**Kick-off: oval linear-motor transport track**

Builders of small assembly machines want to move products between stations without every product waiting for the slowest one. We will offer them a compact oval linear-motor transport track, 100 a year.

What it must do:
- Run eight carriages, each under its own control, at up to 2 m/s anywhere on the loop. Each carries 1.3 kg, centred up to 20 mm above its mounting face.
- On the straights, move a loaded carriage 250 mm in 0.3 s, push with 20 N for as long as a station asks and with 80 N for 0.1 s, and repeat a stop within ±0.05 mm.
- Give at least 600 mm of straight on both long sides.
- Stay within 1,250 x 420 mm, moving carriages included, and 75 mm high without nests. Weigh at most 30 kg, so that two fitters can place it.

What it must fit:
- Customers' nests: M3 screws entering 5 mm, and two 3 mm dowels 57 mm apart across the direction of travel.
- A flat machine table, open underneath. All cables come from below.
- A cabinet giving 45 V DC, 700 W in steady running with short peaks buffered, and 24 V for logic.
- Dry indoor air, 10 to 40 °C, IP40. The track runs behind a guard that unlocks 0.5 s after a stop; stop category 1 to IEC 60204-1.

Service: a carriage, or a failed part of the drive, must be replaceable without dismantling the rest. Fitters need to see from above which part of the track has a fault.

Works cost: €9,000 a track.

We are a mid-sized automation builder with milling, turning, sheet-metal and assembly shops. Regular suppliers do casting, moulding, extrusion, powder pressing, grinding, heat treatment, plating, gear cutting, die cutting, coil winding and circuit boards.

# The design

## What one carriage has to bear

I allow 0.5 kg for a carriage, so 1.8 kg loaded. With 30 N of thrust and 4 N of wheel drag it gains speed at 26/1.8 = 14 m/s² and brakes at 34/1.8 = 19 m/s². A 250 mm move then takes about 0.25 s.

The ends are harder on the wheels. At 2 m/s on a 150 mm radius the side force is 1.8 x 2²/0.15 = 48 N. It rolls the carriage with 2 N m if the payload's centre is level with the tool face, and with 2.7 N m at the permitted 20 mm above.

## Fitting the oval into 420 mm

| Choice | Taken | Rejected, and why |
|---|---|---|
| Loop | flat oval | Upright oval: with these ends it stands over 300 mm high; 75 is allowed |
| Rail | under the motor slab | Outside the slab: about 465 mm wide at the same end radius |
| Magnets | above and below the slab | One side only: an estimated 200 N pull, 50 N on each wheel all the time |
| Following the curve | four fixed wheels | Two swivelling pairs: two more pivots, and their play, under every nest |
| Power | one feed a module | Module to module: up to 111 A through the first joint |

Three 240 mm modules make each 720 mm straight, and two quarter curves make each end. All ten modules have ten coils and thirty teeth. In a curve a carriage's outer corners swing out to 190 mm, so the track sweeps 1,100 x 380 mm.

## Four fixed wheels on two shapes of rail

The rail is a double V, 20 mm across its sharp apexes and 18.8 mm over the flattened tips. The 22 mm V-wheels run on centres 18.5 mm either side of its middle. A curve draws the outer pair, 39 mm apart, inward by 1.13 mm. An inner pair 34.4 mm apart is drawn in equally, so all four touch on straights and in curves. The outer studs are eccentric by 0.5 mm, to set the preload.

The flanks bear about 17 mm apart across the rail, so 2.7 N m puts 2.7/(2 x 0.017) = 80 N along each wheel's axis. The bearings take 190 N. Plastic-coated wheels would be quieter but too soft in roll on so narrow a rail.

## A motor whose pulls cancel

Teeth pass right through the slab, with 1 mm of air to the magnets at each end. Poles are 9 mm apart and coils 24 mm, which puts neighbouring coils 120 electrical degrees apart.

At an estimated 0.1 mWb a tooth, a 240-turn coil gives 240 x 0.0001 x π/0.009 = 8.4 N/A. Three coils at 2.6 A give 1.5 x 8.4 x 2.6 = 33 N; I rate it at 30 N. At 11 A I expect at least 100 N. In curves I count on 80% of these figures.

The bus sets the speed. At 2 m/s a coil induces 17 V; with resistance and inductance it needs about 21.5 V of the 22 V available at full thrust, and all 22 V once the coils are warm. Peak thrust is therefore only there up to about 0.5 m/s.

## Getting the heat out of a standing carriage

A carriage pushing 30 N between two coils needs four of them: 4 x 2.6² x 1.6 ohm x 1.4 when hot = 60 W. Two carriages clamping a product over one module double that, and I estimate 157 °C in the winding. Coils and potting are therefore class H (180 °C). The heat leaves through the aluminium housing and foot, with heat-sink compound on the foot's flange and sole.

## Position, power and stopping

Each carriage carries a magnetic scale of six 10 mm poles, read by Hall sensors in the modules. That keeps carriages passive and costs less than optical heads. The lid has windows over the sensors, because eddy currents in solid metal would delay the reading.

Each module has a D-sub in the base's underside. A card rises from it inside the foot into a socket under the drive board, so the track has no loose wires. Coils plug into the same board.

On a stop, the controller ramps carriages down in 0.12 s on a straight and about 0.15 s in a curve, without counting on the wheels' drag. At 0.2 s a hardware line shorts the coils.

## Materials and processes at 100 tracks a year

Housings need 600 straight and 400 curved a year. Two die-casting tools at perhaps €30,000 each would add €600 to each of the first year's tracks, 7% of the cost aim, and the seats would still need milling. So they are milled from stock.

| Piece | Material | Process and what it asks |
|---|---|---|
| Base plate | 6061-T6 | routed, anodised; rail register and dowel holes cut in one holding |
| Rails | 42CrMo4 | milled, edges hardened, ground to one width |
| Housings, feet | 6061-T6 | milled, anodised; 3.2 mm bay corners in the housings |
| Lids | 6061-T6 | routed, anodised; one hand, since the lights stand in the housings |
| Decks | phenolic laminate, glass-fabric grade | routed; insulating, so no eddy currents |
| Teeth | soft magnetic composite of insulated iron powder, listed as sintered steel | pressed flat and cured; 30,000 a year pay for a die |
| Carriage bodies | 6061-T6 | milled in three set-ups, anodised |
| Yokes, scale plates | S235 | laser-cut, blackened |
| Liners, cover strips | PET | cut from film |
| Wipers | felt | die-cut |
| Boards, feed cards | FR4 | bought to our layout |

Coils, magnets, scales, V-wheels, connectors, light pipes, signs and screws are bought.

## Building it, and getting a carriage out again

1. Screw the deck to the housing, set teeth and coils from below, and pot them under vacuum. Add drive board, foot, sensor board, lid, cover strip, hot-surface signs and light pipes.
2. Press the dowels into the base. Fit the curved and straight rails against the register, with shims in their joints.
3. Fit the modules.
4. Bring four carriages in through each side, the first of which runs on round to an end. An 80 mm gate in the middle of each straight rail slides in with the last one on it, and is screwed from below.
5. Push the ten feeds up from below.

Two screws free a gate, and a carriage comes out with it. With the carriages pushed aside, two screws free a module, which lifts off its dowels and card. Its heat-sink compound is then renewed.

## Check against the brief

The model that follows still lacks the cooling and the steady current asked for below; both must be in it before release.

| Target | Verdict |
|---|---|
| Eight independent carriages | Met from about 90 mm pitch on straights, where closer carriages share a coil, and from about 105 mm in the ends, where their inner corners would touch |
| 1.3 kg, 20 mm above the face | Met: 80 N a wheel in curves and about 25 N more from weight and hard braking, 190 N allowed |
| 2 m/s | To be tested: at full thrust 0.5 V to spare with cold coils, none with warm ones |
| 250 mm in 0.3 s | To be tested: 0.25 s calculated, the rest for settling |
| 20 N steady | Missed by 1 N in places: 26 N after drag, but 19 N where an estimated 7 N of cogging opposes; more current there means more heat. The steady limit of a standing carriage must rise to at least 2.6 x 31/30 = 2.7 A, which heats the coils about 8% more; thrust and cogging have to be measured before it is set |
| 80 N for 0.1 s | To be tested: 89 N estimated after drag and cogging |
| ±0.05 mm | To be tested, after calibration |
| 600 mm straights | Met: 720 mm |
| 1,250 x 420 x 75 mm | Met: 1,100 x 380 x 66.5 mm |
| 30 kg | Met by estimate: 26 kg, which leaves 4 kg for more cooling |
| Nests, table, cables from below | Met: M3 threads at least 6 mm deep for screws entering 5 mm, and 3 mm dowel holes 184.5 - 127.5 = 57 mm apart; M4 holes hold the flat base to the table, and all ten D-subs face down |
| 45 V, 700 W | To be tested: 480 W of motion, 130 W in cold coils and 36 W of logic make about 650 W |
| 40 °C | Missed with today's cooling: 157 °C estimated in the worst winding, but 40 + 117 x 1.08 = 166 °C at 2.7 A, and the drive boards cut a coil's current at 165 °C. More cooling, which may add weight and cost, has yet to be worked out and tested, also on the magnets: good for about 120 °C, they stand 1 mm from the teeth |
| IP40 | To be tested |
| Category 1 stop, 0.5 s | To be tested: about 0.15 s calculated |
| Single replacement | Met: gates and plug-in modules |
| Faults visible | Met: a module's four lights stand in the housing's inner rim, straight above the drive board that feeds them. On the lid a parked carriage would cover them. In the ends, where it comes closest, a carriage reaches in to 100.5 - 1.1 = 99.4 mm from the curve's centre, and the lights end at 99.0 mm |
| €9,000 | Not costed; served by stock material, common coils and teeth, and passive carriages. Bought parts and shop hours have yet to be priced, before release |

The deck can get too hot to touch, and the guard unlocks 0.5 s after a stop. Each module therefore carries two hot-surface signs (ISO 7010, W017) on its cover strip and, apart from the four lights, a fifth that comes on only while the deck is below the burn threshold for a brief touch (ISO 13732-1). The drive board switches it by the hottest of its coils, since they heat the deck. After a restart it stays dark for as long as a coil takes to cool from 165 °C to that threshold; this time has to be measured.

These weak spots stay open. Without power only drag and cogging hold a carriage; we must ask the buyer whether any station needs a firmer hold, which would take a latch or brake. The wheels have slight play while crossing from straight to curve, so no station belongs there, which leaves 720 - 39 = 681 mm of each straight. How much play there is must be worked out, and the crossing tried at 2 m/s, before we release the track.

design.py (build123d, millimetres) builds the pieces and their assembly, and ends with product, the parts list, where each made piece names the folder of its shop programs. Its other words: bodies: what moves as one, the first standing still; joins: how the copies of a body hold; joints: a tree, each at 0 in the pose drawn; cables: drawn only; order: each copy with the way it comes from, and how far; show: about six seconds of the product at work; stands: false if it is held, hung or bolted down; mounted: what a wall, door or bench holds; carries: the load of its use; yearly: how many are made in a year; spec: the ratings, loads, sizes and flows of such a product; drives: what moves each axis; tools: tool points with their payload. Part 1 of 2:

FILE: design.py
"""Oval transport track: ten linear motor modules on one base plate drive eight passive carriages round a V-rail.

R_ sizes are measured from the oval's centre line, Z_ sizes from the floor. S_ sizes run anticlockwise along a
module from its middle; a quarter curve counts as one module long. Modules and carriages are built with +x outward.
"""
import math

from build123d import *


# The loop
MODULE, MODULES_A_SIDE, JOINT_GAP = 240, 3, 0.2
HALF = MODULE * MODULES_A_SIDE / 2
EDGE, LEAD_IN, EDGE_BREAK = 0.5, 0.4, 0.2

# Threads: pitch, clearance hole, head diameter, head height, countersunk head diameter
METRIC = {2: (0.4, 2.4, 3.8, 2, 4.48), 2.5: (0.45, 2.9, 4.5, 2.5, 5.6), 3: (0.5, 3.4, 5.5, 3, 6.72),
          4: (0.7, 4.5, 7, 4, 8.96), 5: (0.8, 5.5, 8.5, 5, 11.2)}
RUN_OUT, REAM_RUN_OUT = 3, 0.6  # pitches drilled beyond a blind thread, millimetres beyond a reamer

# Base plate
R_BASE_IN, R_BASE_OUT, Z_BASE = 84, 176, 12
R_TABLE_HOLES, TABLE_HOLES_A_MODULE = (89, 171), 5
# The rails are pushed against one register, which lines up their joints. Round the ends it stands back by the relief,
# so that a curved rail touches it only at its two ends
REGISTER_WIDTH, REGISTER_HEIGHT, REGISTER_RELIEF = 4, 1.5, 0.5
BASE_BORE_D, BASE_BORE_DEPTH = 10, 5.5  # for the screws of modules and gates
R_EARTH, EARTH_POCKET, EARTH_POCKET_DEPTH = 135, (28, 12), 6  # for an M4 ring lug, whose wire leaves by a feed's pocket
EARTH_WASHER = (4.3, 9, 0.8)

# Feeds, one a module: a D-sub in the base carries a card, and a socket under the drive board comes down on it
R_FEED, FEED_OFFSET = 111.6, 22  # from the module's end
FEED_POCKET, FEED_POCKET_DEPTH, POCKET_CORNER, FEED_WINDOW, WINDOW_CORNER = (18, 44), 7.5, 4.2, (11.2, 28), 2.7
DSUB_FLANGE, DSUB_SHELL, DSUB_BACK = (12.5, 39.1, 0.8), (9.2, 26.1, 5.9), (10.7, 27.5, 4)  # D-sub shell size A, IEC 60807
DSUB_PITCH, DSUB_HOLE, DSUB_POWER_PITCH, DSUB_SIGNAL_PITCH, DSUB_ROWS, DSUB_TAIL = 33.3, 3.2, 13.7, 1.37, 2.84, 6  # layout 7W2
JACK_POST_HEIGHT = DSUB_SHELL[2]  # a front-mounted D-sub's posts are as high as its shell, so that the plug is screwed down onto them
DSUB_POWER = [(0, side * DSUB_POWER_PITCH / 2) for side in (-1, 1)]
DSUB_SIGNALS = [(DSUB_ROWS / 2 * (-1) ** k, (k - 2) * DSUB_SIGNAL_PITCH) for k in range(5)]
CARD_WIDTH, CARD_T, CARD_ENTRY, CARD_CORNER, KEY_SLOT = 24, 1.6, 7.5, 0.8, 1.4
FEED_SOCKET, FINGER_PITCH, FINGER_PLACES, KEY_PLACE, SOCKET_ROWS, SOCKET_PIN_HOLE = (8.4, 28, 11), 2.54, 9, 3, 5.08, 1.1  # 0.1 inch card edge
T_FINGERS = [(k - (FINGER_PLACES - 1) / 2) * FINGER_PITCH for k in range(FINGER_PLACES)]
T_KEY = T_FINGERS.pop(KEY_PLACE)

# Double-V rail
R_RAIL, RAIL_WIDTH, V_ANGLE, V_TIP = 150, 20, 70, 0.6
Z_VEE, RAIL_FLANGE, RAIL_STEM = 18, 6, 11
Z_RAIL_TOP, R_REGISTER = Z_VEE + RAIL_FLANGE / 2, R_RAIL - RAIL_STEM / 2
V_SLOPE = math.tan(math.radians(V_ANGLE / 2))
RAIL_BORE_D, RAIL_BORE_DEPTH, RAIL_BORE_CORNER, RAIL_END_GAP = 8, 4.2, 0.5, 0.1
RAIL_SCREW_PITCH, RAIL_SCREWS, RAIL_SCREW_ANGLES = 90, 4, (10, 40, 70, 110, 140, 170)
GATE_LENGTH, GATE_SCREW_PITCH = 80, 40  # a piece in the middle of each straight that slides out with a carriage on it
STRAIGHT_RAIL_LENGTH = HALF - GATE_LENGTH / 2 - 2 * RAIL_END_GAP

# Module housing
R_IN, R_OUT, Z_UNDER, Z_TOP, Z_RIM = 92, 172, 36, 54, 55
R_LID, R_DECK, R_LIP, Z_DECK = 100, 125, 171, 52
R_RIM = R_LID - JOINT_GAP
R_SENSOR_BAY, Z_SENSOR_BAY = (101.5, 123), 50.5
R_DRIVE_BAY, Z_CEILING = (95, 135.5), 49
R_STATOR_BAY, END_WALL, CORNER = (138, 169), 1.9, 3.2
R_FLANGE, Z_FLANGE = 136.5, 39  # step that locates the foot
NOTCH_WIDTH, Z_NOTCH = 8, 47  # for the coils' terminal lugs
R_HEAT_PAD, HEAT_PAD_WIDTH, Z_HEAT_PAD = 119.5, 17, 47.5
STACK_WINDOW = (7.5, 11)
BOSS_D, FOOT_THREAD, BOARD_THREAD = 7, 6, 5.2
FOOT_SCREWS = ((96.5, -66), (96.5, 66), (132, -96), (132, 0), (132, 96))  # (r, s)
# Along both edges of the drive board, so that each power chip is pressed to its pad between screws
BOARD_SCREWS = (*((99.5, s) for s in (-110, -48, 0, 48, 110)), *((131.5, s) for s in (-72, -24, 24, 72)))

# Lid of the sensor bay, and the cover strip that lies flush in it
COVER_WIDTH, COVER_T, LID_T = 15, 0.25, 1.5
R_REBATE, Z_LID, Z_COVER = R_LID + COVER_WIDTH + JOINT_GAP, Z_RIM - LID_T, Z_RIM - COVER_T
R_LID_SCREW, LID_BOSS_D, S_LID_SCREWS = 103.5, 5, {False: (30, 90), True: (20, 80)}  # between the Hall sensors, on straights and on curves
LID_WINDOW, LID_BRIDGE, LID_END, LID_CORNER = 7, 6, 3, 2.5

# Module foot
R_FOOT, FOOT_WIDTH = 112, 14
MODULE_SCREW_OFFSET, MODULE_THREAD, S_DOWEL = 52, 11, 34  # the screws from the module's ends
DOWEL_D, DOWEL_LENGTH, DOWEL_SEAT, DOWEL_VENT, DOWEL_DEPTH = 4, 20, 8, 2.5, 13  # they enter the foot 4.5 before the card its socket
DOWEL_PRESS, DOWEL_PLAY, DOWEL_SLOT = 0.02, 0.03, 0.8  # tight in the base, free in the foot, where one hole is a slot
S_CAPACITOR, CAPACITOR_WELL_D, CAPACITOR_WELL_DEPTH = 24, 10, 9  # room for the bus capacitors
CARD_WAY, SOCKET_WELL, SOCKET_WELL_DEPTH = (8.6, 29), (10.2, 34), 9.5  # walled all round

# Stator
COILS, TEETH_A_COIL = 10, 3
COIL_PITCH = MODULE / COILS
TOOTH_PITCH = COIL_PITCH / TEETH_A_COIL
R_TOOTH, TOOTH_T, TOOTH_WIDTH, TOOTH_CORNER = 153.5, 3, 20, 0.2
TOOTH_BODY = 22  # wider than the deck's slot, so that its shoulders set the tooth's height
S_COILS = [(k - (COILS - 1) / 2) * COIL_PITCH for k in range(COILS)]
S_TEETH = [s + k * TOOTH_PITCH for s in S_COILS for k in (-1, 0, 1)]
R_DECK_SCREW, DECK_SCREW_SPREAD = 129, {False: 6, True: 8}  # from the coil's middle, on straights and on curves
DECK_SLOT, DECK_SLOT_CORNER = (21, 3.3), 1  # long enough for its round corners to clear the tooth
SHEET_PLAY, SHEET_TRIM = 0.3, 0.4
COIL_BUILD, COIL_LINER, Z_COIL = 4, 0.15, (37, 51.5)
R_COIL_PIN, COIL_PIN_PITCH, COIL_PIN_D, Z_LUG = 132.5, 4, 1, 44
COIL_SOCKET, COIL_SOCKET_RIM, COIL_SOCKET_MOUTH, COIL_SOCKET_HOLE = (1.9, 3.1), (2.4, 0.4), 1.8, 2

# Circuit boards
Z_DRIVE_BOARD, DRIVE_BOARD_T, SENSOR_BOARD_T, BOARD_PLAY = 41.5, 1.6, 1, 0.6
Z_PARTS = Z_DRIVE_BOARD + DRIVE_BOARD_T
S_CHIPS, CHIP, CHIP_HEIGHT = (-48, 0, 48), (11, 15.9), 3.6  # HSOP-36
R_STACK, S_STACK, SOCKET_HEIGHT, STACK_BODY, STACK_PIN = 114.5, -24, 4.6, 2.5, 3.5
LINER_T, LINER_WINDOW_D = 0.25, 11
Z_SENSOR_BOARD = Z_SENSOR_BAY + LINER_T
R_SENSOR_SCREW, HALL_SENSORS = 116, {False: 16, True: 12}  # on straights and on curves: three quarters of the scale's period apart
Z_CARD = (FEED_POCKET_DEPTH + DSUB_BACK[2], Z_DRIVE_BOARD - FEED_SOCKET[2] + CARD_ENTRY)

# Lights, in the housing's inner rim, which no carriage covers; their pipes end just above the drive board's diodes.
# Four show the module's state. The fifth stands apart, at -S_LIGHT, and is lit only while the deck is cool enough to touch
R_LIGHT, S_LIGHT, STATUS_LIGHTS, LIGHT_PITCH = 97, 88, 4, 5  # between the bosses of foot and drive board
LIGHTS = STATUS_LIGHTS + 1
LIGHT_HEAD, LIGHT_HOLE, LIGHT_LENGTH = (3.4, 0.4), 3, 10  # 3 mm press-in light pipe
T_LIGHTS = [(k - (STATUS_LIGHTS - 1) / 2) * LIGHT_PITCH for k in range(STATUS_LIGHTS)]

# Hot-surface signs, on the cover strip
HEAT_SIGN = (13, 15, 0.2)
HEAT_SIGNS = [(R_LID + COVER_WIDTH / 2, s) for s in (-60, 60)]

# Carriage
CARRIAGE_LENGTH, R_TONGUE, R_JAW, R_THROAT, R_BACK = 68, 100.5, 124.5, 175, 188
Z_CARRIAGE, Z_TOOL_FACE, TONGUE_STEP, Z_TONGUE = 23.5, 66.5, 0.8, 62.5
THROAT_RADIUS, CARRIAGE_EDGE = 3, 0.5
AIR_GAP, MAGNET_T, MAGNET_WIDTH, POLE_PITCH = 1, 3, 8, 9
FULL_POLES, END_MAGNET_WIDTH = 6, 6  # with its two end magnets a row spans three coils
YOKE, YOKE_T, YOKE_CORNER, YOKE_NOTCH_D, YOKE_RELIEF_D = (30, 67), 2.5, 1, 9, 3.6
JAW_CLEAR = AIR_GAP + MAGNET_T + YOKE_T
Z_LOWER_JAW, Z_UPPER_JAW = Z_UNDER - JAW_CLEAR, Z_TOP + JAW_CLEAR
R_YOKE_SCREWS, S_YOKE_SCREWS, YOKE_BORE_D, YOKE_BORE_DEPTH = (141.5, 165.5), (9, 31), 4.4, 3.5  # counterbores to DIN 974
ACCESS_D = 13
TOOL_HOLES = [(r, 0) for r in (138.5, 150, 161.5, 172.5)] + [(r, s) for r in (150, 184.5) for s in (-29, -19.5, 19.5, 29)]
TOOL_DOWELS, TOOL_DOWEL_D = [(127.5, 0), (184.5, 0)], 3
# Tool screws enter 5. Their threads are 8 deep in the back and go through the 6 mm jaw, where the yoke is relieved,
# so that a screw 3 too long still clamps; both dowel holes have a floor
TOOL_DEPTH, TOOL_DOWEL_DEPTH = 8, 4
R_SCALE_SCREWS, SCALE_SCREW_PITCH, SCALE_SCREW_ROWS = (103.5, 115), 14.5, 5
R_SCALE = sum(R_SCALE_SCREWS) / 2
SCALE_PLATE, SCALE_PLATE_T, SCALE, SCALE_POLES = (17.5, 66), 3, (7, 60, 2.5), 6
WIPER_T, WIPER_WIDTH, WIPER_PRESS, Z_WIPER = 5, 32, 0.5, 14
WIPER_FLOAT, WIPER_PLAY, WIPER_SLOT_DEPTH = 1.2, 0.1, 3  # the felt slides in its slot, and stays centred on the rail in the curves

# V-rollers
ROLLER_D, ROLLER_ROOT_D, ROLLER_WIDTH, ROLLER_BORE = 22, 17, 8, 8
ROLLER_COLLAR, ROLLER_PLAY = (11, 0.8), 0.01
SPIGOT_D, SPIGOT_LENGTH, SPIGOT_SEAT, ECCENTRIC = 6, 2.5, 3, 0.5
ROLLER_SCREW, STUD_THREAD, STUD_KEY = 10, 8, 4
ROLLER_SPAN = (RAIL_WIDTH + ROLLER_ROOT_D) / 2
R_OUTER_ROLLER, R_INNER_ROLLER, S_OUTER_STUD = R_RAIL + ROLLER_SPAN, R_RAIL - ROLLER_SPAN, 19
S_OUTER_ROLLER = S_OUTER_STUD + ECCENTRIC
# A curve draws the carriage inward; the inner rollers stand closer together, so that all four touch there too.
DRAW_IN = R_OUTER_ROLLER - math.sqrt(R_OUTER_ROLLER**2 - S_OUTER_ROLLER**2)
S_INNER_ROLLER = round(math.sqrt(R_INNER_ROLLER**2 - (R_INNER_ROLLER - DRAW_IN)**2), 2)
STUDS = [(r, side * s) for r, s in ((R_INNER_ROLLER, S_INNER_ROLLER), (R_OUTER_ROLLER, S_OUTER_STUD)) for side in (-1, 1)]
ROLLERS = [(r, side * s) for r, s in ((R_INNER_ROLLER, S_INNER_ROLLER), (R_OUTER_ROLLER, S_OUTER_ROLLER)) for side in (-1, 1)]

UP = (Align.CENTER, Align.CENTER, Align.MIN)
DOWN = (Align.CENTER, Align.CENTER, Align.MAX)
FLIP = Rot(180, 0, 0)

# The modules, anticlockwise from the near right: (curved, place)
MODULES = [(curved, Rot(0, 0, turn) * place) for turn in (0, 180)
           for curved, place in [(False, Pos(0, (k - 1) * MODULE)) for k in range(MODULES_A_SIDE)]
           + [(True, Pos(0, HALF) * Rot(0, 0, 45)), (True, Pos(0, HALF) * Rot(0, 0, 135))]]
LAP = len(MODULES) * MODULE
# Where the carriages stand, along the lap from the near end of the right straight
STATIONS = [start + s for start in (0, LAP / 2) for s in (MODULE / 2, HALF, 2 * HALF - MODULE / 2, 2 * HALF + MODULE)]


def spot(curved, r, s, z=0):
    """A place in a module, with +x outward."""
    return Rot(0, 0, 90 * s / MODULE) * Pos(r, 0, z) if curved else Pos(r, s, z)


def spots(curved, places, z=0):
    return [spot(curved, r, s, z) for r, s in places]


def from_end(curved, r, distance):
    """The s that lies so far from a module's end, measured along radius r."""
    return MODULE / 2 - distance * (MODULE / (r * math.pi / 2) if curved else 1)


def feed(curved):
    return [(R_FEED, from_end(curved, R_FOOT, FEED_OFFSET))]


def module_screws(curved):
    return [(R_FOOT, end * from_end(curved, R_FOOT, MODULE_SCREW_OFFSET)) for end in (-1, 1)]


def in_modules(places, z=0):
    """places: a list, or a function that gives the list for straight and for curved modules."""
    return [module * place for curved, module in MODULES for place in spots(curved, places(curved) if callable(places) else places, z)]


def pairs_at(places, pitch):
    return [place * Pos(0, side * pitch / 2) for place in places for side in (-1, 1)]


def deck_screws(curved):
    return [(R_DECK_SCREW, s + side * DECK_SCREW_SPREAD[curved]) for s in S_COILS for side in (-1, 1)]


def lid_screws(curved):
    return [(R_LID_SCREW, side * s) for side in (-1, 1) for s in S_LID_SCREWS[curved]]


def lights(curved, z=0):
    return [spot(curved, R_LIGHT, S_LIGHT, z) * Pos(0, t) for t in T_LIGHTS] + [spot(curved, R_LIGHT, -S_LIGHT, z)]


TEETH = [(R_TOOTH, s) for s in S_TEETH]
CHIPS = [(R_FOOT, s) for s in S_CHIPS]
SENSOR_SCREWS = [(R_SENSOR_SCREW, s) for s in S_CHIPS]
COIL_LUGS = [(R_COIL_PIN, s) for s in S_COILS]
DOWELS = [(R_FOOT, -S_DOWEL), (R_FOOT, S_DOWEL)]
CAPACITORS = [(R_FOOT, -S_CAPACITOR), (R_FOOT, S_CAPACITOR)]
TABLE_HOLES = [(r, (k - (TABLE_HOLES_A_MODULE - 1) / 2) * MODULE / TABLE_HOLES_A_MODULE)
               for r in R_TABLE_HOLES for k in range(TABLE_HOLES_A_MODULE)]
FEEDS = in_modules(feed)
SOCKET_PINS = [(side * SOCKET_ROWS / 2, t) for t in T_FINGERS for side in (-1, 1)]
EARTH = FEEDS[1] * Pos(R_EARTH - R_FEED, 0)
GATES = [Rot(0, 0, turn) for turn in (0, 180)]
RAILS = {False: [side * Pos(0, end * (HALF + GATE_LENGTH / 2) / 2) for side in GATES for end in (-1, 1)],
         True: [side * Pos(0, HALF) for side in GATES]}
RAIL_HOLES = {False: [Pos(R_RAIL, (k - (RAIL_SCREWS - 1) / 2) * RAIL_SCREW_PITCH) for k in range(RAIL_SCREWS)],
              True: [Rot(0, 0, angle) * Pos(R_RAIL, 0) for angle in RAIL_SCREW_ANGLES]}
GATE_HOLES = pairs_at([Pos(R_RAIL, 0)], GATE_SCREW_PITCH)
GATE_SCREW_PLACES = [gate * hole for gate in GATES for hole in GATE_HOLES]
RAIL_SCREW_PLACES = [rail * hole for curved in (False, True) for rail in RAILS[curved] for hole in RAIL_HOLES[curved]]
YOKE_HOLES = [(r, side * s) for side in (-1, 1) for r in R_YOKE_SCREWS for s in S_YOKE_SCREWS]
YOKE_SUNK = [(r, s) for r, s in YOKE_HOLES if s < 0]
YOKE_CAPPED = [(r, s) for r, s in YOKE_HOLES if s > 0]
YOKE_CORNERS = [(r, s) for r, s in YOKE_HOLES if abs(s) == max(S_YOKE_SCREWS)]
YOKE_RELIEFS = [(r, s) for r, s in TOOL_HOLES if abs(r - R_TOOTH) <= YOKE[0] / 2]
SCALE_HOLES = [(r, (k - (SCALE_SCREW_ROWS - 1) / 2) * SCALE_SCREW_PITCH) for r in R_SCALE_SCREWS for k in range(SCALE_SCREW_ROWS)]
SCALE_CORNERS = [(r, s) for r, s in SCALE_HOLES if abs(s) > SCALE_SCREW_PITCH]


def level(z):
    return Plane.XY.offset(z)


def underside(z):
    return Plane(origin=(0, 0, z), x_dir=(1, 0, 0), z_dir=(0, 0, -1))


# ---------------------------------------------------------------- sketches

def band(curved, r0, r1, trim=JOINT_GAP, corner=0):
    """A module's plan between two radii, set back from both of its ends by trim."""
    with BuildSketch() as plan:
        if curved:
            Circle(r1)
            Circle(r0, mode=Mode.SUBTRACT)
            apex = trim * math.sqrt(2)
            Polygon((apex, 0), (apex + MODULE, -MODULE), (apex + MODULE, MODULE), align=None, mode=Mode.INTERSECT)
        else:
            with Locations(((r0 + r1) / 2, 0)):
                Rectangle(r1 - r0, MODULE - 2 * trim)
        if corner:
            fillet(plan.vertices(), corner)
    return plan.sketch


def oval_band(r0, r1, half=HALF):
    with BuildSketch() as plan:
        SlotCenterToCenter(2 * half, 2 * r1, rotation=90)
        SlotCenterToCenter(2 * half, 2 * r0, rotation=90, mode=Mode.SUBTRACT)
    return plan.sketch


def pattern(places, size, corner=0):
    """Rectangles at the given places."""
    with BuildSketch() as plan:
        with Locations(*places):
            RectangleRounded(*size, corner) if corner else Rectangle(*size)
    return plan.sketch


def bay(curved, radii, bosses, boss_d, play=0, heat_pads=()):
    """A bay's plan less the bosses and heat pads, each of which is tied to the nearest wall."""
    reach = 2 * boss_d
    with BuildSketch() as plan:
        add(band(curved, radii[0] + play, radii[1] - play, END_WALL + play))
        for r, s in bosses:
            with Locations(spot(curved, r + math.copysign(reach / 2, r - R_FOOT), s)):
                SlotCenterToCenter(reach, boss_d + 2 * play, mode=Mode.SUBTRACT)
        for _, s in heat_pads:
            with Locations(spot(curved, R_IN, s)):
                RectangleRounded(2 * (R_HEAT_PAD - R_IN), HEAT_PAD_WIDTH, 1, mode=Mode.SUBTRACT)
        offset(amount=-CORNER)
        offset(amount=CORNER)
    return plan.sketch


def drive_bay(curved, bosses, play=0, heat_pads=()):
    return bay(curved, R_DRIVE_BAY, bosses, BOSS_D, play, heat_pads)


def sensor_bay(curved, play=0):
    return bay(curved, R_SENSOR_BAY, lid_screws(curved), LID_BOSS_D, play)


def register_plan():
    return oval_band(R_REGISTER - REGISTER_WIDTH, R_REGISTER, HALF - REGISTER_RELIEF)


def feed_pockets():
    return pattern(FEEDS, FEED_POCKET, POCKET_CORNER)


def feed_windows():
    return pattern(FEEDS, FEED_WINDOW, WINDOW_CORNER)


def earth_pocket():
    return pattern([EARTH * Pos((EARTH_POCKET[1] - EARTH_POCKET[0]) / 2, 0)], EARTH_POCKET, POCKET_CORNER)


def stem_plan(curved):
    return band(curved, R_FOOT - FOOT_WIDTH / 2, R_FOOT + FOOT_WIDTH / 2)


def at_feed(curved, size):
    return pattern(spots(curved, feed(curved)), size, POCKET_CORNER)


def wiper_slot():
    with BuildSketch() as plan:
        with Locations((R_RAIL + WIPER_FLOAT / 2, 0)):
            SlotCenterToCenter(WIPER_WIDTH + WIPER_FLOAT, WIPER_T + WIPER_PLAY)
    return plan.sketch


def dowel_slot(curved):
    """Points at the other dowel."""
    with BuildSketch() as plan:
        with Locations(spot(curved, *DOWELS[1]).position):
            SlotCenterToCenter(DOWEL_SLOT, DOWEL_D + DOWEL_PLAY, rotation=90)
    return plan.sketch


def rail_section(centre=R_RAIL):
    """The rail's outline as (r, z), anticlockwise."""
    apex, half, shoulder = RAIL_WIDTH / 2, RAIL_FLANGE / 2, RAIL_WIDTH / 2 - RAIL_FLANGE / 2 / V_SLOPE
    side = [(RAIL_STEM / 2, Z_BASE), (RAIL_STEM / 2, Z_VEE - half), (shoulder, Z_VEE - half),
            (apex - V_TIP, Z_VEE - V_TIP * V_SLOPE), (apex - V_TIP, Z_VEE + V_TIP * V_SLOPE), (shoulder, Z_RAIL_TOP)]
    return [(centre + x, z) for x, z in side] + [(centre - x, z) for x, z in reversed(side)]


# ---------------------------------------------------------------- holes, at the current locations

def blind_thread(size, depth):
    pitch = METRIC[size][0]
    Hole(size / 2, depth)
    Hole((size - pitch) / 2, depth + RUN_OUT * pitch)


def seat(diameter, depth):
    CounterSinkHole(diameter / 2, diameter / 2 + LEAD_IN, depth, counter_sink_angle=90)


def blind_reamed(diameter, depth):
    seat(diameter, depth + REAM_RUN_OUT)


def countersunk(size, depth):
    CounterSinkHole(METRIC[size][1] / 2, METRIC[size][4] / 2, depth, counter_sink_angle=90)


def drilled(diameter, depth):
    Cylinder(diameter / 2, depth, align=DOWN, mode=Mode.SUBTRACT)


def below(places):
    return [place * FLIP for place in places]


# ---------------------------------------------------------------- the fixed track

def make_base_plate():
    with BuildPart() as base:
        extrude(oval_band(R_BASE_IN, R_BASE_OUT), Z_BASE)
        chamfer(base.edges().filter_by(Plane.XY), EDGE)
        extrude(level(Z_BASE) * register_plan(), REGISTER_HEIGHT)
        chamfer(base.edges().group_by(Axis.Z)[-1], LEAD_IN)
        extrude(feed_pockets(), FEED_POCKET_DEPTH, mode=Mode.SUBTRACT)
        extrude(feed_windows(), Z_BASE, mode=Mode.SUBTRACT)
        extrude(earth_pocket(), EARTH_POCKET_DEPTH, mode=Mode.SUBTRACT)
        with Locations(*in_modules(TABLE_HOLES, Z_BASE)):
            CounterSinkHole(4 / 2, 4 / 2 + EDGE_BREAK, Z_BASE, counter_sink_angle=90)
        with Locations(*RAIL_SCREW_PLACES, EARTH):
            Hole(4 / 2, Z_BASE)
        with Locations(*pairs_at(FEEDS, DSUB_PITCH)):
            Hole(3 / 2, Z_BASE)
        with Locations(*in_modules(DOWELS, Z_BASE)):
            seat(DOWEL_D - DOWEL_PRESS, DOWEL_SEAT)
            Hole(DOWEL_VENT / 2, Z_BASE)
        for size, places in ((5, in_modules(module_screws)), (4, GATE_SCREW_PLACES)):
            with Locations(*below(places)):
                CounterBoreHole(METRIC[size][1] / 2, BASE_BORE_D / 2, BASE_BORE_DEPTH, Z_BASE)
    return base.part


def rail(curved):
    """The rails of a track are ground to one width and have their edges broken; their joints are stoned flush once they are screwed down."""
    with BuildPart() as part:
        with BuildSketch(Plane.XZ):
            Polygon(*rail_section(), align=None)
        if curved:
            revolve(axis=Axis.Z, revolution_arc=180)
        else:
            extrude(amount=STRAIGHT_RAIL_LENGTH / 2, both=True)
        with Locations(*[hole * Pos(0, 0, Z_RAIL_TOP) for hole in RAIL_HOLES[curved]]):
            CounterBoreHole(METRIC[4][1] / 2, RAIL_BORE_D / 2, RAIL_BORE_DEPTH, Z_RAIL_TOP)
        floors = part.faces().filter_by(Plane.XY).filter_by_position(Axis.Z, Z_VEE - RAIL_FLANGE / 2 + 1, Z_VEE)
        fillet([floor.outer_wire().edge() for floor in floors], RAIL_BORE_CORNER)
    return part.part


def make_straight_rail():
    return rail(False)


def make_curved_rail():
    return rail(True)


def gate_plan():
    """The chamfers lead the gate in between its neighbours."""
    with BuildSketch() as plan:
        with Locations((R_RAIL, 0)):
            Rectangle(RAIL_WIDTH - 2 * V_TIP, GATE_LENGTH)
        chamfer(plan.vertices(), EDGE)
    return plan.sketch


def make_gate_rail():
    with BuildPart() as gate:
        with BuildSketch(Plane.XZ):
            Polygon(*rail_section(), align=None)
        extrude(amount=GATE_LENGTH / 2, both=True)
        extrude(gate_plan(), Z_RAIL_TOP, mode=Mode.INTERSECT)
        with Locations(*GATE_HOLES):
            Hole(4 / 2, Z_RAIL_TOP)
    return gate.part


def feed_card_plan():
    """The fingers are at the top; the slot between them keys the card."""
    height = Z_CARD[1] - Z_CARD[0]
    with BuildSketch() as plan:
        Rectangle(CARD_WIDTH, height, align=(Align.CENTER, Align.MIN))
        chamfer(plan.vertices().group_by(Axis.Y)[-1], CARD_CORNER)
        with Locations((T_KEY, height)):
            SlotCenterToCenter(2 * CARD_ENTRY, KEY_SLOT, rotation=90, mode=Mode.SUBTRACT)
    return plan.sketch


def make_feed_card():
    with BuildPart() as card:
        extrude(feed_card_plan(), CARD_T)
    return card.part


CARD_UPRIGHT = Pos(-CARD_T / 2, 0, Z_CARD[0]) * Rot(0, 0, 90) * Rot(90, 0, 0)  # stands a card on its connector


# ---------------------------------------------------------------- motor modules

def notches(curved):
    """Ways through the wall between the two bays."""
    return pattern(spots(curved, [(R_FLANGE, s) for s in S_COILS]), (2 * NOTCH_WIDTH, NOTCH_WIDTH))


def stack_window(curved):
    return pattern([spot(curved, R_STACK, S_STACK)], STACK_WINDOW, CORNER)


def housing(curved):
    with BuildPart() as part:
        extrude(level(Z_UNDER) * band(curved, R_IN, R_OUT), Z_TOP - Z_UNDER)
        chamfer(part.edges().group_by(Axis.Z)[-1].sort_by(Axis.X)[-1], EDGE)
        extrude(level(Z_TOP) * band(curved, R_IN, R_RIM), Z_RIM - Z_TOP)
        chamfer(part.edges().group_by(Axis.Z)[-1].sort_by(SortBy.LENGTH)[2:].sort_by(Axis.X)[0], EDGE)
        # From above: the seats of lid and deck, and the sensor bay
        extrude(level(Z_LID) * band(curved, R_RIM, R_DECK, 0), Z_TOP - Z_LID, mode=Mode.SUBTRACT)
        extrude(level(Z_DECK) * band(curved, R_DECK, R_LIP, 0), Z_TOP - Z_DECK, mode=Mode.SUBTRACT)
        extrude(level(Z_SENSOR_BAY) * sensor_bay(curved), Z_LID - Z_SENSOR_BAY, mode=Mode.SUBTRACT)
        # From below: step for the foot, stator bay, and drive bay with its bosses and heat pads
        extrude(level(Z_UNDER) * band(curved, R_IN - 1, R_FLANGE, 0), Z_FLANGE - Z_UNDER, mode=Mode.SUBTRACT)
        extrude(level(Z_UNDER) * band(curved, *R_STATOR_BAY, END_WALL, CORNER), Z_DECK - Z_UNDER, mode=Mode.SUBTRACT)
        extrude(level(Z_FLANGE) * drive_bay(curved, FOOT_SCREWS), Z_PARTS - Z_FLANGE, mode=Mode.SUBTRACT)
        extrude(level(Z_PARTS) * drive_bay(curved, FOOT_SCREWS + BOARD_SCREWS), Z_HEAT_PAD - Z_PARTS, mode=Mode.SUBTRACT)
        extrude(level(Z_HEAT_PAD) * drive_bay(curved, FOOT_SCREWS + BOARD_SCREWS, heat_pads=CHIPS), Z_CEILING - Z_HEAT_PAD, mode=Mode.SUBTRACT)
        extrude(level(Z_UNDER) * notches(curved), Z_NOTCH - Z_UNDER, mode=Mode.SUBTRACT)
        extrude(level(Z_CEILING) * stack_window(curved), Z_SENSOR_BAY - Z_CEILING, mode=Mode.SUBTRACT)
        with Locations(*spots(curved, deck_screws(curved), Z_DECK)):
            drilled(2, Z_DECK - Z_NOTCH)
        with Locations(*spots(curved, lid_screws(curved), Z_LID)):
            drilled(2, Z_LID - Z_CEILING)
        with Locations(*spots(curved, SENSOR_SCREWS, Z_SENSOR_BAY)):
            drilled(2, Z_SENSOR_BAY - Z_HEAT_PAD)
        with Locations(*lights(curved, Z_RIM)):
            drilled(LIGHT_HOLE, Z_RIM - Z_CEILING)
        with Locations(*below(spots(curved, FOOT_SCREWS, Z_FLANGE))):
            blind_thread(3, FOOT_THREAD)
        with Locations(*below(spots(curved, BOARD_SCREWS, Z_PARTS))):
            blind_thread(2.5, BOARD_THREAD)
    return part.part


def make_straight_housing():
    return housing(False)


def make_curved_housing():
    return housing(True)


def foot(curved):
    """Closes the drive bay and carries the module; the feed card comes up inside its stem. It also leads the stator's heat
    to the base: its flange and its sole each get a film of heat-sink compound before they are screwed on."""
    with BuildPart() as part:
        extrude(level(Z_BASE) * stem_plan(curved), Z_UNDER - Z_BASE)
        extrude(level(Z_UNDER) * band(curved, R_IN, R_FLANGE - JOINT_GAP), Z_FLANGE - Z_UNDER)
        extrude(at_feed(curved, CARD_WAY), Z_FLANGE, mode=Mode.SUBTRACT)
        chamfer(part.edges(Select.LAST).group_by(Axis.Z)[0], LEAD_IN)
        extrude(level(Z_FLANGE) * at_feed(curved, SOCKET_WELL), -SOCKET_WELL_DEPTH, mode=Mode.SUBTRACT)
        with Locations(*below(spots(curved, FOOT_SCREWS, Z_UNDER))):
            countersunk(3, Z_FLANGE - Z_UNDER)
        with Locations(*below(spots(curved, module_screws(curved), Z_BASE))):
            blind_thread(5, MODULE_THREAD)
        with Locations(spot(curved, *DOWELS[0], Z_BASE) * FLIP):
            blind_reamed(DOWEL_D + DOWEL_PLAY, DOWEL_DEPTH)
        extrude(level(Z_BASE) * dowel_slot(curved), DOWEL_DEPTH, mode=Mode.SUBTRACT)
        chamfer(part.edges(Select.LAST).group_by(Axis.Z)[0], LEAD_IN)
        with Locations(*spots(curved, CAPACITORS, Z_FLANGE)):
            seat(CAPACITOR_WELL_D, CAPACITOR_WELL_DEPTH)
    return part.part


def make_straight_foot():
    return foot(False)


def make_curved_foot():
    return foot(True)


def deck_plan(curved):
    return band(curved, R_DECK + SHEET_PLAY, R_LIP - SHEET_PLAY, SHEET_TRIM)


def deck(curved):
    """A slotted plate of insulating laminate, screwed to the housing. It spaces the teeth and bears their shoulders."""
    with BuildPart() as part:
        extrude(deck_plan(curved), Z_TOP - Z_DECK)
        extrude(pattern(spots(curved, TEETH), DECK_SLOT, DECK_SLOT_CORNER), Z_TOP - Z_DECK, mode=Mode.SUBTRACT)
        with Locations(*spots(curved, deck_screws(curved), Z_TOP - Z_DECK)):
            countersunk(2, Z_TOP - Z_DECK)
    return part.part


def make_straight_deck():
    return deck(False)


def make_curved_deck():
    return deck(True)


def lid_windows(curved):
    """Over the Hall sensors, where the scale would raise eddy currents in metal."""
    with BuildSketch() as plan:
        add(band(curved, R_SCALE - LID_WINDOW / 2, R_SCALE + LID_WINDOW / 2, LID_END))
        add(pattern(spots(curved, [(R_SCALE, s) for _, s in lid_screws(curved)]), (2 * LID_WINDOW, LID_BRIDGE)), mode=Mode.SUBTRACT)
        fillet(plan.vertices(), LID_CORNER)
    return plan.sketch


def lid(curved):
    """Closes the sensor bay flush with the rim. Its screws lie under the cover strip."""
    with BuildPart() as part:
        extrude(band(curved, R_LID, R_DECK), LID_T)
        extrude(level(LID_T) * band(curved, R_RIM, R_REBATE, 0), -COVER_T, mode=Mode.SUBTRACT)
        chamfer(part.edges().group_by(Axis.Z)[-1], EDGE_BREAK)
        extrude(lid_windows(curved), LID_T, mode=Mode.SUBTRACT)
        with Locations(*spots(curved, lid_screws(curved), LID_T - COVER_T)):
            countersunk(2, LID_T)
    return part.part


def make_straight_lid():
    return lid(False)


def make_curved_lid():
    return lid(True)


def cover(curved):
    """Self-adhesive film in the lid's rebate, which seals the windows over the Hall sensors."""
    with BuildPart() as part:
        extrude(band(curved, R_LID, R_LID + COVER_WIDTH), COVER_T)
    return part.part


def make_straight_cover():
    return cover(False)


def make_curved_cover():
    return cover(True)


def make_tooth():
    """Pressed from insulated iron powder, which carries no eddy currents; the tip goes through the deck, and the shoulders stop under it."""
    with BuildPart() as tooth:
        with BuildSketch() as outline:
            Rectangle(TOOTH_BODY, Z_DECK - Z_UNDER, align=(Align.CENTER, Align.MIN))
            Rectangle(TOOTH_WIDTH, Z_TOP - Z_UNDER, align=(Align.CENTER, Align.MIN))
            fillet(outline.vertices(), TOOTH_CORNER)
        extrude(amount=TOOTH_T)
    return tooth.part


UPRIGHT = Pos(0, TOOTH_T / 2, Z_UNDER) * Rot(90, 0, 0)  # stands a tooth in the slab


def make_coil():
    """A winding on its former. The lug fills the housing's notch and carries two pointed pins, which plug into the drive board."""
    bore = (TOOTH_BODY + 2 * COIL_LINER, TOOTH_T + 2 * COIL_LINER)
    with BuildPart() as coil:
        with BuildSketch(level(Z_COIL[0])):
            RectangleRounded(bore[0] + 2 * COIL_BUILD, bore[1] + 2 * COIL_BUILD, COIL_BUILD)
            Rectangle(*bore, mode=Mode.SUBTRACT)
        extrude(amount=Z_COIL[1] - Z_COIL[0])
        with BuildSketch(Plane.XZ):
            root, face, tip = -bore[0] / 2 - 1, R_FLANGE + 0.2 - R_TOOTH, R_COIL_PIN - 1.5 - R_TOOTH
            Polygon((tip, Z_LUG), (face, Z_LUG), (face, Z_UNDER), (root, Z_UNDER), (root, Z_NOTCH), (tip, Z_NOTCH), align=None)
        extrude(amount=NOTCH_WIDTH / 2 - 0.1, both=True)
        with Locations((R_COIL_PIN - R_TOOTH, 0, Z_LUG)):
            with GridLocations(0, COIL_PIN_PITCH, 1, 2):
                Cylinder(COIL_PIN_D / 2, Z_LUG - Z_DRIVE_BOARD + 1.5, align=DOWN)
        chamfer(coil.edges().filter_by(GeomType.CIRCLE).filter_by_position(Axis.Z, Z_FLANGE, Z_DRIVE_BOARD), 0.35)
    return coil.part


def potting(curved):
    """Poured under vacuum with the module upside down, clamped on a flat plate that is relieved for the rim. Release tape over the deck
    shuts its slots and seams, and a bead of sealant each lug's notch. A sprung bar holds the teeth on their shoulders and a comb
    the coils' pins until the resin has set; then both faces of the slab are checked with a straight edge."""
    coil, tooth = make_coil(), make_tooth()
    with BuildPart() as part:
        extrude(level(Z_UNDER) * band(curved, *R_STATOR_BAY, END_WALL, CORNER), Z_DECK - Z_UNDER)
        with Locations(*spots(curved, [(R_TOOTH, s) for s in S_COILS])):
            add(coil, mode=Mode.SUBTRACT)
        with Locations(*[place * UPRIGHT for place in spots(curved, TEETH)]):
            add(tooth, mode=Mode.SUBTRACT)
    return part.part.solids().sort_by(SortBy.VOLUME)[-1]


def make_straight_potting():
    return potting(False)


def make_curved_potting():
    return potting(True)


def drive_board_plan(curved):
    return drive_bay(curved, FOOT_SCREWS, BOARD_PLAY)


def drive_board(curved):
    with BuildPart() as part:
        with BuildSketch():
            add(drive_board_plan(curved))
            with Locations(*spots(curved, BOARD_SCREWS)):
                Circle(2.7 / 2, mode=Mode.SUBTRACT)
            with Locations(*pairs_at(spots(curved, COIL_LUGS), COIL_PIN_PITCH)):
                Circle(COIL_SOCKET_HOLE / 2, mode=Mode.SUBTRACT)
            with Locations(*spots(curved, feed(curved))):
                with Locations(*SOCKET_PINS):
                    Circle(SOCKET_PIN_HOLE / 2, mode=Mode.SUBTRACT)
        extrude(amount=DRIVE_BOARD_T)
    return part.part


def make_straight_drive_board():
    return drive_board(False)


def make_curved_drive_board():
    return drive_board(True)


def sensor_board_plan(curved):
    return sensor_bay(curved, BOARD_PLAY)


def sensor_board(curved):
    with BuildPart() as part:
        with BuildSketch():
            add(sensor_board_plan(curved))
            with Locations(*spots(curved, SENSOR_SCREWS)):
                Circle(2.2 / 2, mode=Mode.SUBTRACT)
        extrude(amount=SENSOR_BOARD_T)
    return part.part


def liner(curved):
    """Keeps the sensor board's underside off the housing."""
    with BuildPart() as part:
        with BuildSketch():
            add(sensor_board_plan(curved))
            with Locations(*spots(curved, SENSOR_SCREWS)):
                Circle(3 / 2, mode=Mode.SUBTRACT)
            with Locations(spot(curved, R_STACK, S_STACK)):
                Circle(LINER_WINDOW_D / 2, mode=Mode.SUBTRACT)
        extrude(amount=LINER_T)
    return part.part


def make_straight_liner():
    return liner(False)


def make_curved_liner():
    return liner(True)


def make_straight_sensor_board():
    return sensor_board(False)


def make_curved_sensor_board():
    return sensor_board(True)


# ---------------------------------------------------------------- carriages

def make_carriage_body():
    with BuildPart() as body:
        with BuildSketch(Plane.XZ) as section:
            z_step = Z_TOOL_FACE - TONGUE_STEP
            Polygon((R_JAW, Z_CARRIAGE), (R_BACK, Z_CARRIAGE), (R_BACK, Z_TOOL_FACE), (R_JAW, Z_TOOL_FACE), (R_JAW, z_step),
                    (R_TONGUE, z_step), (R_TONGUE, Z_TONGUE), (R_JAW, Z_TONGUE), (R_JAW, Z_UPPER_JAW), (R_THROAT, Z_UPPER_JAW),
                    (R_THROAT, Z_LOWER_JAW), (R_JAW, Z_LOWER_JAW), align=None)
            fillet(section.vertices().filter_by_position(Axis.X, R_THROAT, R_THROAT), THROAT_RADIUS)
        extrude(amount=CARRIAGE_LENGTH / 2, both=True)
        chamfer(body.edges().group_by(Axis.Z)[-1].filter_by_position(Axis.X, R_JAW + 1, R_BACK), CARRIAGE_EDGE)
        jaw = Z_TOOL_FACE - Z_UPPER_JAW
        with Locations(level(Z_TOOL_FACE)):
            with Locations(*STUDS):
                drilled(ACCESS_D, jaw + THROAT_RADIUS)
            with Locations(*TOOL_HOLES):
                blind_thread(3, TOOL_DEPTH)
            with Locations(*TOOL_DOWELS):
                blind_reamed(TOOL_DOWEL_D, TOOL_DOWEL_DEPTH)
            with Locations(*YOKE_SUNK):
                countersunk(2, jaw)
            with Locations(*YOKE_CAPPED):
                CounterBoreHole(METRIC[2][1] / 2, YOKE_BORE_D / 2, YOKE_BORE_DEPTH, jaw)
            with Locations(*SCALE_HOLES):
                Hole(2 / 2, jaw)
        with Locations(underside(Z_CARRIAGE)):
            with Locations(*STUDS):
                Hole(METRIC[4][1] / 2, jaw + THROAT_RADIUS)
                blind_reamed(SPIGOT_D, SPIGOT_SEAT)
            with Locations(*YOKE_CORNERS):
                countersunk(2, jaw)
        extrude(level(Z_CARRIAGE) * wiper_slot(), WIPER_SLOT_DEPTH, mode=Mode.SUBTRACT)
    return body.part


def yoke_plan():
    with BuildSketch() as plan:
        with Locations((R_TOOTH, 0)):
            RectangleRounded(*YOKE, YOKE_CORNER)
        with Locations(*[(r, s) for r, s in STUDS if r > R_RAIL]):
            Circle(YOKE_NOTCH_D / 2, mode=Mode.SUBTRACT)
        with Locations(*YOKE_RELIEFS):
            Circle(YOKE_RELIEF_D / 2, mode=Mode.SUBTRACT)
    return plan.sketch


def make_yoke():
    """The back iron of a magnet row; the notches clear the outer rollers' screws, and the reliefs the tool screws' tips."""
    with BuildPart() as yoke:
        extrude(yoke_plan(), YOKE_T)
        with Locations(*YOKE_HOLES):
            Hole(2 / 2, YOKE_T)
    return yoke.part


def make_scale_plate():
    with BuildPart() as plate:
        with BuildSketch():
            with Locations((R_SCALE, 0)):
                RectangleRounded(*SCALE_PLATE, YOKE_CORNER)
            with Locations(*SCALE_CORNERS):
                Circle(METRIC[2][1] / 2, mode=Mode.SUBTRACT)
        extrude(amount=SCALE_PLATE_T)
    return plate.part


def wiper_outline():
    """A saddle that presses on all four flanks, as (r from the rail's middle, z). It takes its oil from outside, between the outer wheels."""
    half, apex, top = WIPER_WIDTH / 2, RAIL_WIDTH / 2 - WIPER_PRESS, Z_CARRIAGE + WIPER_SLOT_DEPTH - WIPER_PLAY
    shoulder = apex - RAIL_FLANGE / 2 / V_SLOPE
    side = [(shoulder, Z_RAIL_TOP), (apex, Z_VEE), (shoulder, Z_VEE - RAIL_FLANGE / 2), (shoulder + 1, Z_WIPER), (half, Z_WIPER), (half, top)]
    return side + [(-x, z) for x, z in reversed(side)]


def make_wiper():
    with BuildPart() as wiper:
        with BuildSketch():
            Polygon(*wiper_outline(), align=None)
        extrude(amount=WIPER_T)
    return wiper.part


# ---------------------------------------------------------------- bought parts

def make_screw(size, length, head):
    """ISO 4762 "cap", ISO 10642 "sunk" or ISO 7045 "pan"."""
    _, _, cap_d, cap_height, sunk_d = METRIC[size]
    top = {"cap": cap_height, "sunk": 0, "pan": 0.8 * size}[head]
    crown = {"cap": [(size / 2, 0), (cap_d / 2, 0), (cap_d / 2, top)],
             "sunk": [(size / 2, (size - sunk_d) / 2), (sunk_d / 2, 0)],
             "pan": [(size / 2, 0), (size, 0), (size, top / 2), (0.6 * size, top)]}[head]
    with BuildPart() as screw:
        with BuildSketch(Plane.XZ):
            Polygon((0, -length), (0.4 * size, -length), (size / 2, 0.1 * size - length), *crown, (0, top), align=None)
        revolve(axis=Axis.Z)
        with BuildSketch(level(top)):
            if head == "pan":
                Rectangle(size, size / 4)
                Rectangle(size / 4, size)
            else:
                RegularPolygon(size * (0.39 if head == "cap" else 0.33), 6, major_radius=False)
        extrude(amount=-0.45 * size, mode=Mode.SUBTRACT)
    return screw.part


def make_washer(bore, outside, thickness):
    with BuildPart() as washer:
        Cylinder(outside / 2, thickness, align=UP)
        Hole(bore / 2)
    return washer.part


def make_dowel():
    with BuildPart() as dowel:
        Cylinder(DOWEL_D / 2, DOWEL_LENGTH, align=UP)
        chamfer(dowel.edges().filter_by(GeomType.CIRCLE), 0.4)
    return dowel.part


def make_block(length, width, height):
    with BuildPart() as block:
        Box(length, width, height, align=UP)
    return block.part


def make_roller_wheel():
    """The hardened outer ring of a two-row ball bearing, with the V ground into it."""
    groove = (ROLLER_D - ROLLER_ROOT_D) / 2 * V_SLOPE
    bore, rim, half = ROLLER_BORE / 2 + ROLLER_PLAY, ROLLER_D / 2, ROLLER_WIDTH / 2
    recess, floor = ROLLER_COLLAR[0] / 2 + 0.2, ROLLER_COLLAR[1] + ROLLER_PLAY - half
    with BuildPart() as wheel:
        with BuildSketch(Plane.XZ):
            Polygon((bore, floor), (recess, floor), (recess, -half), (rim - EDGE, -half), (rim, EDGE - half), (rim, -groove),
                    (ROLLER_ROOT_D / 2, 0), (rim, groove), (rim, half - EDGE), (rim - EDGE, half), (bore, half), align=None)
        revolve(axis=Axis.Z)
    return wheel.part


def make_roller_stud(eccentric):
    """Journal, collar, hexagon flange and tapped spigot of a V-roller, with the wheel's middle at z = 0."""
    bottom, half, seat = -ROLLER_WIDTH / 2, ROLLER_WIDTH / 2 + ROLLER_PLAY, Z_CARRIAGE - Z_VEE
    with BuildPart() as stud:
        with Locations((0, 0, bottom)):
            Cylinder(ROLLER_BORE / 2, half - bottom, align=UP)
            Cylinder(ROLLER_COLLAR[0] / 2, ROLLER_COLLAR[1], align=UP)
        with BuildSketch(level(half)):
            RegularPolygon(11 / 2, 6, major_radius=False, rotation=30)
        extrude(amount=seat - half)
        with Locations((0, eccentric, seat)):
            Cylinder(SPIGOT_D / 2 - 0.01, SPIGOT_LENGTH, align=UP)
            chamfer(stud.edges().group_by(Axis.Z)[-1], 0.3)
        with Locations((0, eccentric, seat + SPIGOT_LENGTH)):
            drilled(4, STUD_THREAD)
        if eccentric:
            with BuildSketch(level(bottom)):
                RegularPolygon(STUD_KEY / 2, 6, major_radius=False)
            extrude(amount=3, mode=Mode.SUBTRACT)
    return stud.part


def make_light_pipe():
    """Its head rests on z = 0."""
    shank, rib, head = LIGHT_HOLE / 2 - 0.05, LIGHT_HOLE / 2 + 0.03, LIGHT_HEAD[0] / 2  # barbs of 3.25, drawn as crushed
    barbs = [point for z in (-1.4, -0.7) for point in ((shank, z), (rib, z + 0.2), (rib, z + 0.6), (shank, z + 0.6))]
    with BuildPart() as pipe:
        with BuildSketch(Plane.XZ):
            Polygon((0, -LIGHT_LENGTH), (shank, -LIGHT_LENGTH), *barbs, (shank, 0), (head, 0), (head, LIGHT_HEAD[1]), (0, LIGHT_HEAD[1]), align=None)
        revolve(axis=Axis.Z)
    return pipe.part


def make_heat_sign():
    """Its top points inward, so that it is upright to a fitter outside the oval."""
    height, width, thickness = HEAT_SIGN
    with BuildPart() as sign:
        with BuildSketch():
            Polygon((-height / 2, 0), (height / 2, -width / 2), (height / 2, width / 2), align=None)
        extrude(amount=thickness)
    return sign.part


def make_feed_socket():
    """Hangs under the board, with its mouth down."""
    with BuildPart() as socket:
        Box(*FEED_SOCKET, align=DOWN)
        with Locations((0, 0, -FEED_SOCKET[2])):
            Box(CARD_T + 0.1, CARD_WIDTH + 0.3, CARD_ENTRY + 0.8, align=UP, mode=Mode.SUBTRACT)
        chamfer(socket.edges(Select.LAST).group_by(Axis.Z)[0], 1)
        with Locations((0, T_KEY, -1)):
            Box(FEED_SOCKET[0], KEY_SLOT - 0.4, FEED_SOCKET[2] - 3, align=DOWN)
        with Locations(*SOCKET_PINS):
            Box(0.64, 0.64, 3, align=UP)
    return socket.part

def make_coil_socket():
    """Its rim rests on z = 0; the spring fingers inside are drawn as a bore of the pin's size."""
    with BuildPart() as socket:
        Cylinder(COIL_SOCKET[0] / 2, COIL_SOCKET[1], align=DOWN)
        Cylinder(COIL_SOCKET_RIM[0] / 2, COIL_SOCKET_RIM[1], align=UP)
        with Locations((0, 0, COIL_SOCKET_RIM[1])):
            CounterSinkHole(COIL_PIN_D / 2, COIL_SOCKET_MOUTH / 2, counter_sink_angle=60)
    return socket.part


def make_stack_socket():
    with BuildPart() as socket:
        Box(3.1, 8.1, SOCKET_HEIGHT, align=UP)
        with Locations((0, 0, SOCKET_HEIGHT)):
            with GridLocations(1.27, 0, 2, 1):
                Box(0.45, 6.8, 3.2, align=DOWN, mode=Mode.SUBTRACT)
    return socket.part


def make_stack_header():
    with BuildPart() as header:
        Box(3.4, 7.6, STACK_BODY, align=DOWN)
        with GridLocations(1.27, 0, 2, 1):
            Box(0.4, 6.75, STACK_BODY + STACK_PIN, align=DOWN)
    return header.part


def make_feed_connector():
    """The back of the flange is at z = 0, with the shell below it; the tails straddle the card."""
    front = -DSUB_FLANGE[2]
    with BuildPart() as connector:
        with BuildSketch():
            RectangleRounded(*DSUB_FLANGE[:2], 1.5)
            with GridLocations(0, DSUB_PITCH, 1, 2):
                Circle(DSUB_HOLE / 2, mode=Mode.SUBTRACT)
        extrude(amount=front)
        with BuildSketch():
            RectangleRounded(*DSUB_BACK[:2], 2.5)
        extrude(amount=DSUB_BACK[2])
        with BuildSketch(level(front)):
            RectangleRounded(*DSUB_SHELL[:2], 2.5)
            offset(amount=-0.45, mode=Mode.SUBTRACT)
        extrude(amount=-DSUB_SHELL[2])
        for places, pin, tail in ((DSUB_POWER, 3.6, 3.6), (DSUB_SIGNALS, 1, 1.4)):
            with Locations(*places):
                Cylinder(pin / 2, DSUB_SHELL[2], align=DOWN)
                Cylinder(tail / 2, DSUB_BACK[2] + DSUB_TAIL, align=UP)
        with Locations((0, 0, DSUB_BACK[2])):
            Box(CARD_T, CARD_WIDTH, DSUB_TAIL, align=UP, mode=Mode.SUBTRACT)
    return connector.part


def make_jack_post():
    with BuildPart() as post:
        with BuildSketch():
            RegularPolygon(2.5, 6, major_radius=False)
            Circle(1.5, mode=Mode.SUBTRACT)
        extrude(amount=JACK_POST_HEIGHT)
        Cylinder(2, 0.5, align=UP)
        Cylinder(1.5, 5, align=DOWN)
    return post.part


# ---------------------------------------------------------------- places

def on_lap(distance):
    """For a carriage so far along the lap: the y of the point that it turns about, its heading, and how far it is drawn inward."""
    side, rest = divmod(distance, LAP / 2)
    curve = max(0, rest - 2 * HALF)
    return (rest - curve - HALF) * (-1) ** int(side), 180 * side + 90 * curve / MODULE, DRAW_IN if curve else 0


WIPERS = [Pos(0, y) * Rot(0, 0, heading) for y, heading, _ in map(on_lap, STATIONS)]
CARRIAGES = [place * Pos(-on_lap(station)[2], 0) for place, station in zip(WIPERS, STATIONS)]
STRAIGHTS = [place for curved, place in MODULES if not curved]
CURVES = [place for curved, place in MODULES if curved]
MAGNETS = [(R_TOOTH, (k - (FULL_POLES - 1) / 2) * POLE_PITCH) for k in range(FULL_POLES)]
END_MAGNETS = [(R_TOOTH, side * (YOKE[1] - END_MAGNET_WIDTH) / 2) for side in (-1, 1)]
Z_MAGNETS = (Z_UNDER - AIR_GAP - MAGNET_T, Z_TOP + AIR_GAP)
LIGHT_PLACES = [module * place for curved, module in MODULES for place in lights(curved, Z_RIM)]


def on_carriages(places, z):
    return [carriage * Pos(r, s, z) for carriage in CARRIAGES for r, s in places]


def copies(part, places, z=0):
    return [place * Pos(0, 0, z) * part for place in places]


if __name__ == "__main__":
    assembly = Compound(children=[
        Location() * make_base_plate(),  # Base plate-1
        *copies(make_straight_rail(), RAILS[False]),  # Straight rail
        *copies(make_curved_rail(), RAILS[True]),  # Curved rail
        *copies(make_gate_rail(), GATES),  # Gate rail
        *copies(make_screw(4, 12, "cap"), RAIL_SCREW_PLACES, Z_RAIL_TOP - RAIL_BORE_DEPTH),  # Rail screw
        *copies(make_screw(4, 12, "cap"), below(GATE_SCREW_PLACES), -BASE_BORE_DEPTH),  # Gate screw
        *copies(make_straight_housing(), STRAIGHTS),  # Straight housing
        *copies(make_curved_housing(), CURVES),  # Curved housing
        *copies(make_straight_foot(), STRAIGHTS),  # Straight foot
        *copies(make_curved_foot(), CURVES),  # Curved foot
        *copies(make_straight_deck(), STRAIGHTS, Z_DECK),  # Straight deck
        *copies(make_curved_deck(), CURVES, Z_DECK),  # Curved deck
        *copies(make_straight_lid(), STRAIGHTS, Z_LID),  # Straight lid
        *copies(make_curved_lid(), CURVES, Z_LID),  # Curved lid
        *copies(make_straight_cover(), STRAIGHTS, Z_COVER),  # Straight cover
        *copies(make_curved_cover(), CURVES, Z_COVER),  # Curved cover
        *copies(make_straight_potting(), STRAIGHTS),  # Straight potting
        *copies(make_curved_potting(), CURVES),  # Curved potting
        *copies(make_straight_drive_board(), STRAIGHTS, Z_DRIVE_BOARD),  # Straight drive board
        *copies(make_curved_drive_board(), CURVES, Z_DRIVE_BOARD),  # Curved drive board
        *copies(make_straight_liner(), STRAIGHTS, Z_SENSOR_BAY),  # Straight liner
        *copies(make_curved_liner(), CURVES, Z_SENSOR_BAY),  # Curved liner
        *copies(make_straight_sensor_board(), STRAIGHTS, Z_SENSOR_BOARD),  # Straight sensor board
        *copies(make_curved_sensor_board(), CURVES, Z_SENSOR_BOARD),  # Curved sensor board
        *copies(make_tooth(), [place * UPRIGHT for place in in_modules(TEETH)]),  # Tooth
        *copies(make_coil(), in_modules([(R_TOOTH, s) for s in S_COILS])),  # Coil
        *copies(make_screw(2, 5, "sunk"), in_modules(deck_screws, Z_TOP)),  # Deck screw
        *copies(make_screw(2, 5, "sunk"), in_modules(lid_screws, Z_COVER)),  # Lid screw
        *copies(make_block(*CHIP, CHIP_HEIGHT), in_modules(CHIPS, Z_PARTS)),  # Power chip
        *copies(make_block(*CHIP, Z_HEAT_PAD - Z_PARTS - CHIP_HEIGHT), in_modules(CHIPS, Z_PARTS + CHIP_HEIGHT)),  # Gap pad
        *copies(make_feed_socket(), FEEDS, Z_DRIVE_BOARD),  # Feed socket
        *copies(make_coil_socket(), pairs_at(in_modules(COIL_LUGS), COIL_PIN_PITCH), Z_PARTS),  # Coil socket
        *copies(make_stack_socket(), in_modules([(R_STACK, S_STACK)], Z_PARTS)),  # Stack socket
        *copies(make_stack_header(), in_modules([(R_STACK, S_STACK)], Z_SENSOR_BOARD)),  # Stack header
        *copies(make_light_pipe(), LIGHT_PLACES),  # Light pipe
        *copies(make_heat_sign(), in_modules(HEAT_SIGNS, Z_RIM)),  # Heat sign
        *copies(make_screw(2.5, 6, "pan"), below(in_modules(BOARD_SCREWS, Z_DRIVE_BOARD))),  # Board screw
        *copies(make_screw(2, 4, "pan"), in_modules(SENSOR_SCREWS, Z_SENSOR_BOARD + SENSOR_BOARD_T)),  # Sensor screw
        *copies(make_screw(3, 8, "sunk"), below(in_modules(FOOT_SCREWS, Z_UNDER))),  # Foot screw
        *copies(make_dowel(), in_modules(DOWELS, Z_BASE - DOWEL_SEAT)),  # Module dowel
        *copies(make_screw(5, 16, "cap"), below(in_modules(module_screws, BASE_BORE_DEPTH))),  # Module screw
        *copies(make_feed_card(), [place * CARD_UPRIGHT for place in FEEDS]),  # Feed card
        *copies(make_feed_connector(), FEEDS, FEED_POCKET_DEPTH),  # Feed connector
        *copies(make_jack_post(), below(pairs_at(FEEDS, DSUB_PITCH)), DSUB_FLANGE[2] - FEED_POCKET_DEPTH),  # Jack post
        *copies(make_washer(*EARTH_WASHER), [EARTH], EARTH_POCKET_DEPTH - EARTH_WASHER[2]),  # Earth washer
        *copies(make_screw(4, 6, "cap"), below([EARTH * Pos(0, 0, EARTH_POCKET_DEPTH - EARTH_WASHER[2])])),  # Earth screw
        *copies(make_carriage_body(), CARRIAGES),  # Carriage body
        *copies(make_yoke(), [c * Pos(0, 0, z) for c in CARRIAGES for z in (Z_LOWER_JAW, Z_UPPER_JAW - YOKE_T)]),  # Yoke
        *copies(make_block(TOOTH_WIDTH, MAGNET_WIDTH, MAGNET_T), on_carriages(MAGNETS, Z_MAGNETS[0])),  # Lower magnet
        *copies(make_block(TOOTH_WIDTH, MAGNET_WIDTH, MAGNET_T), on_carriages(MAGNETS, Z_MAGNETS[1])),  # Upper magnet
        *copies(make_block(TOOTH_WIDTH, END_MAGNET_WIDTH, MAGNET_T), [c * Pos(r, s, z) for c in CARRIAGES for z in Z_MAGNETS for r, s in END_MAGNETS]),  # End magnet
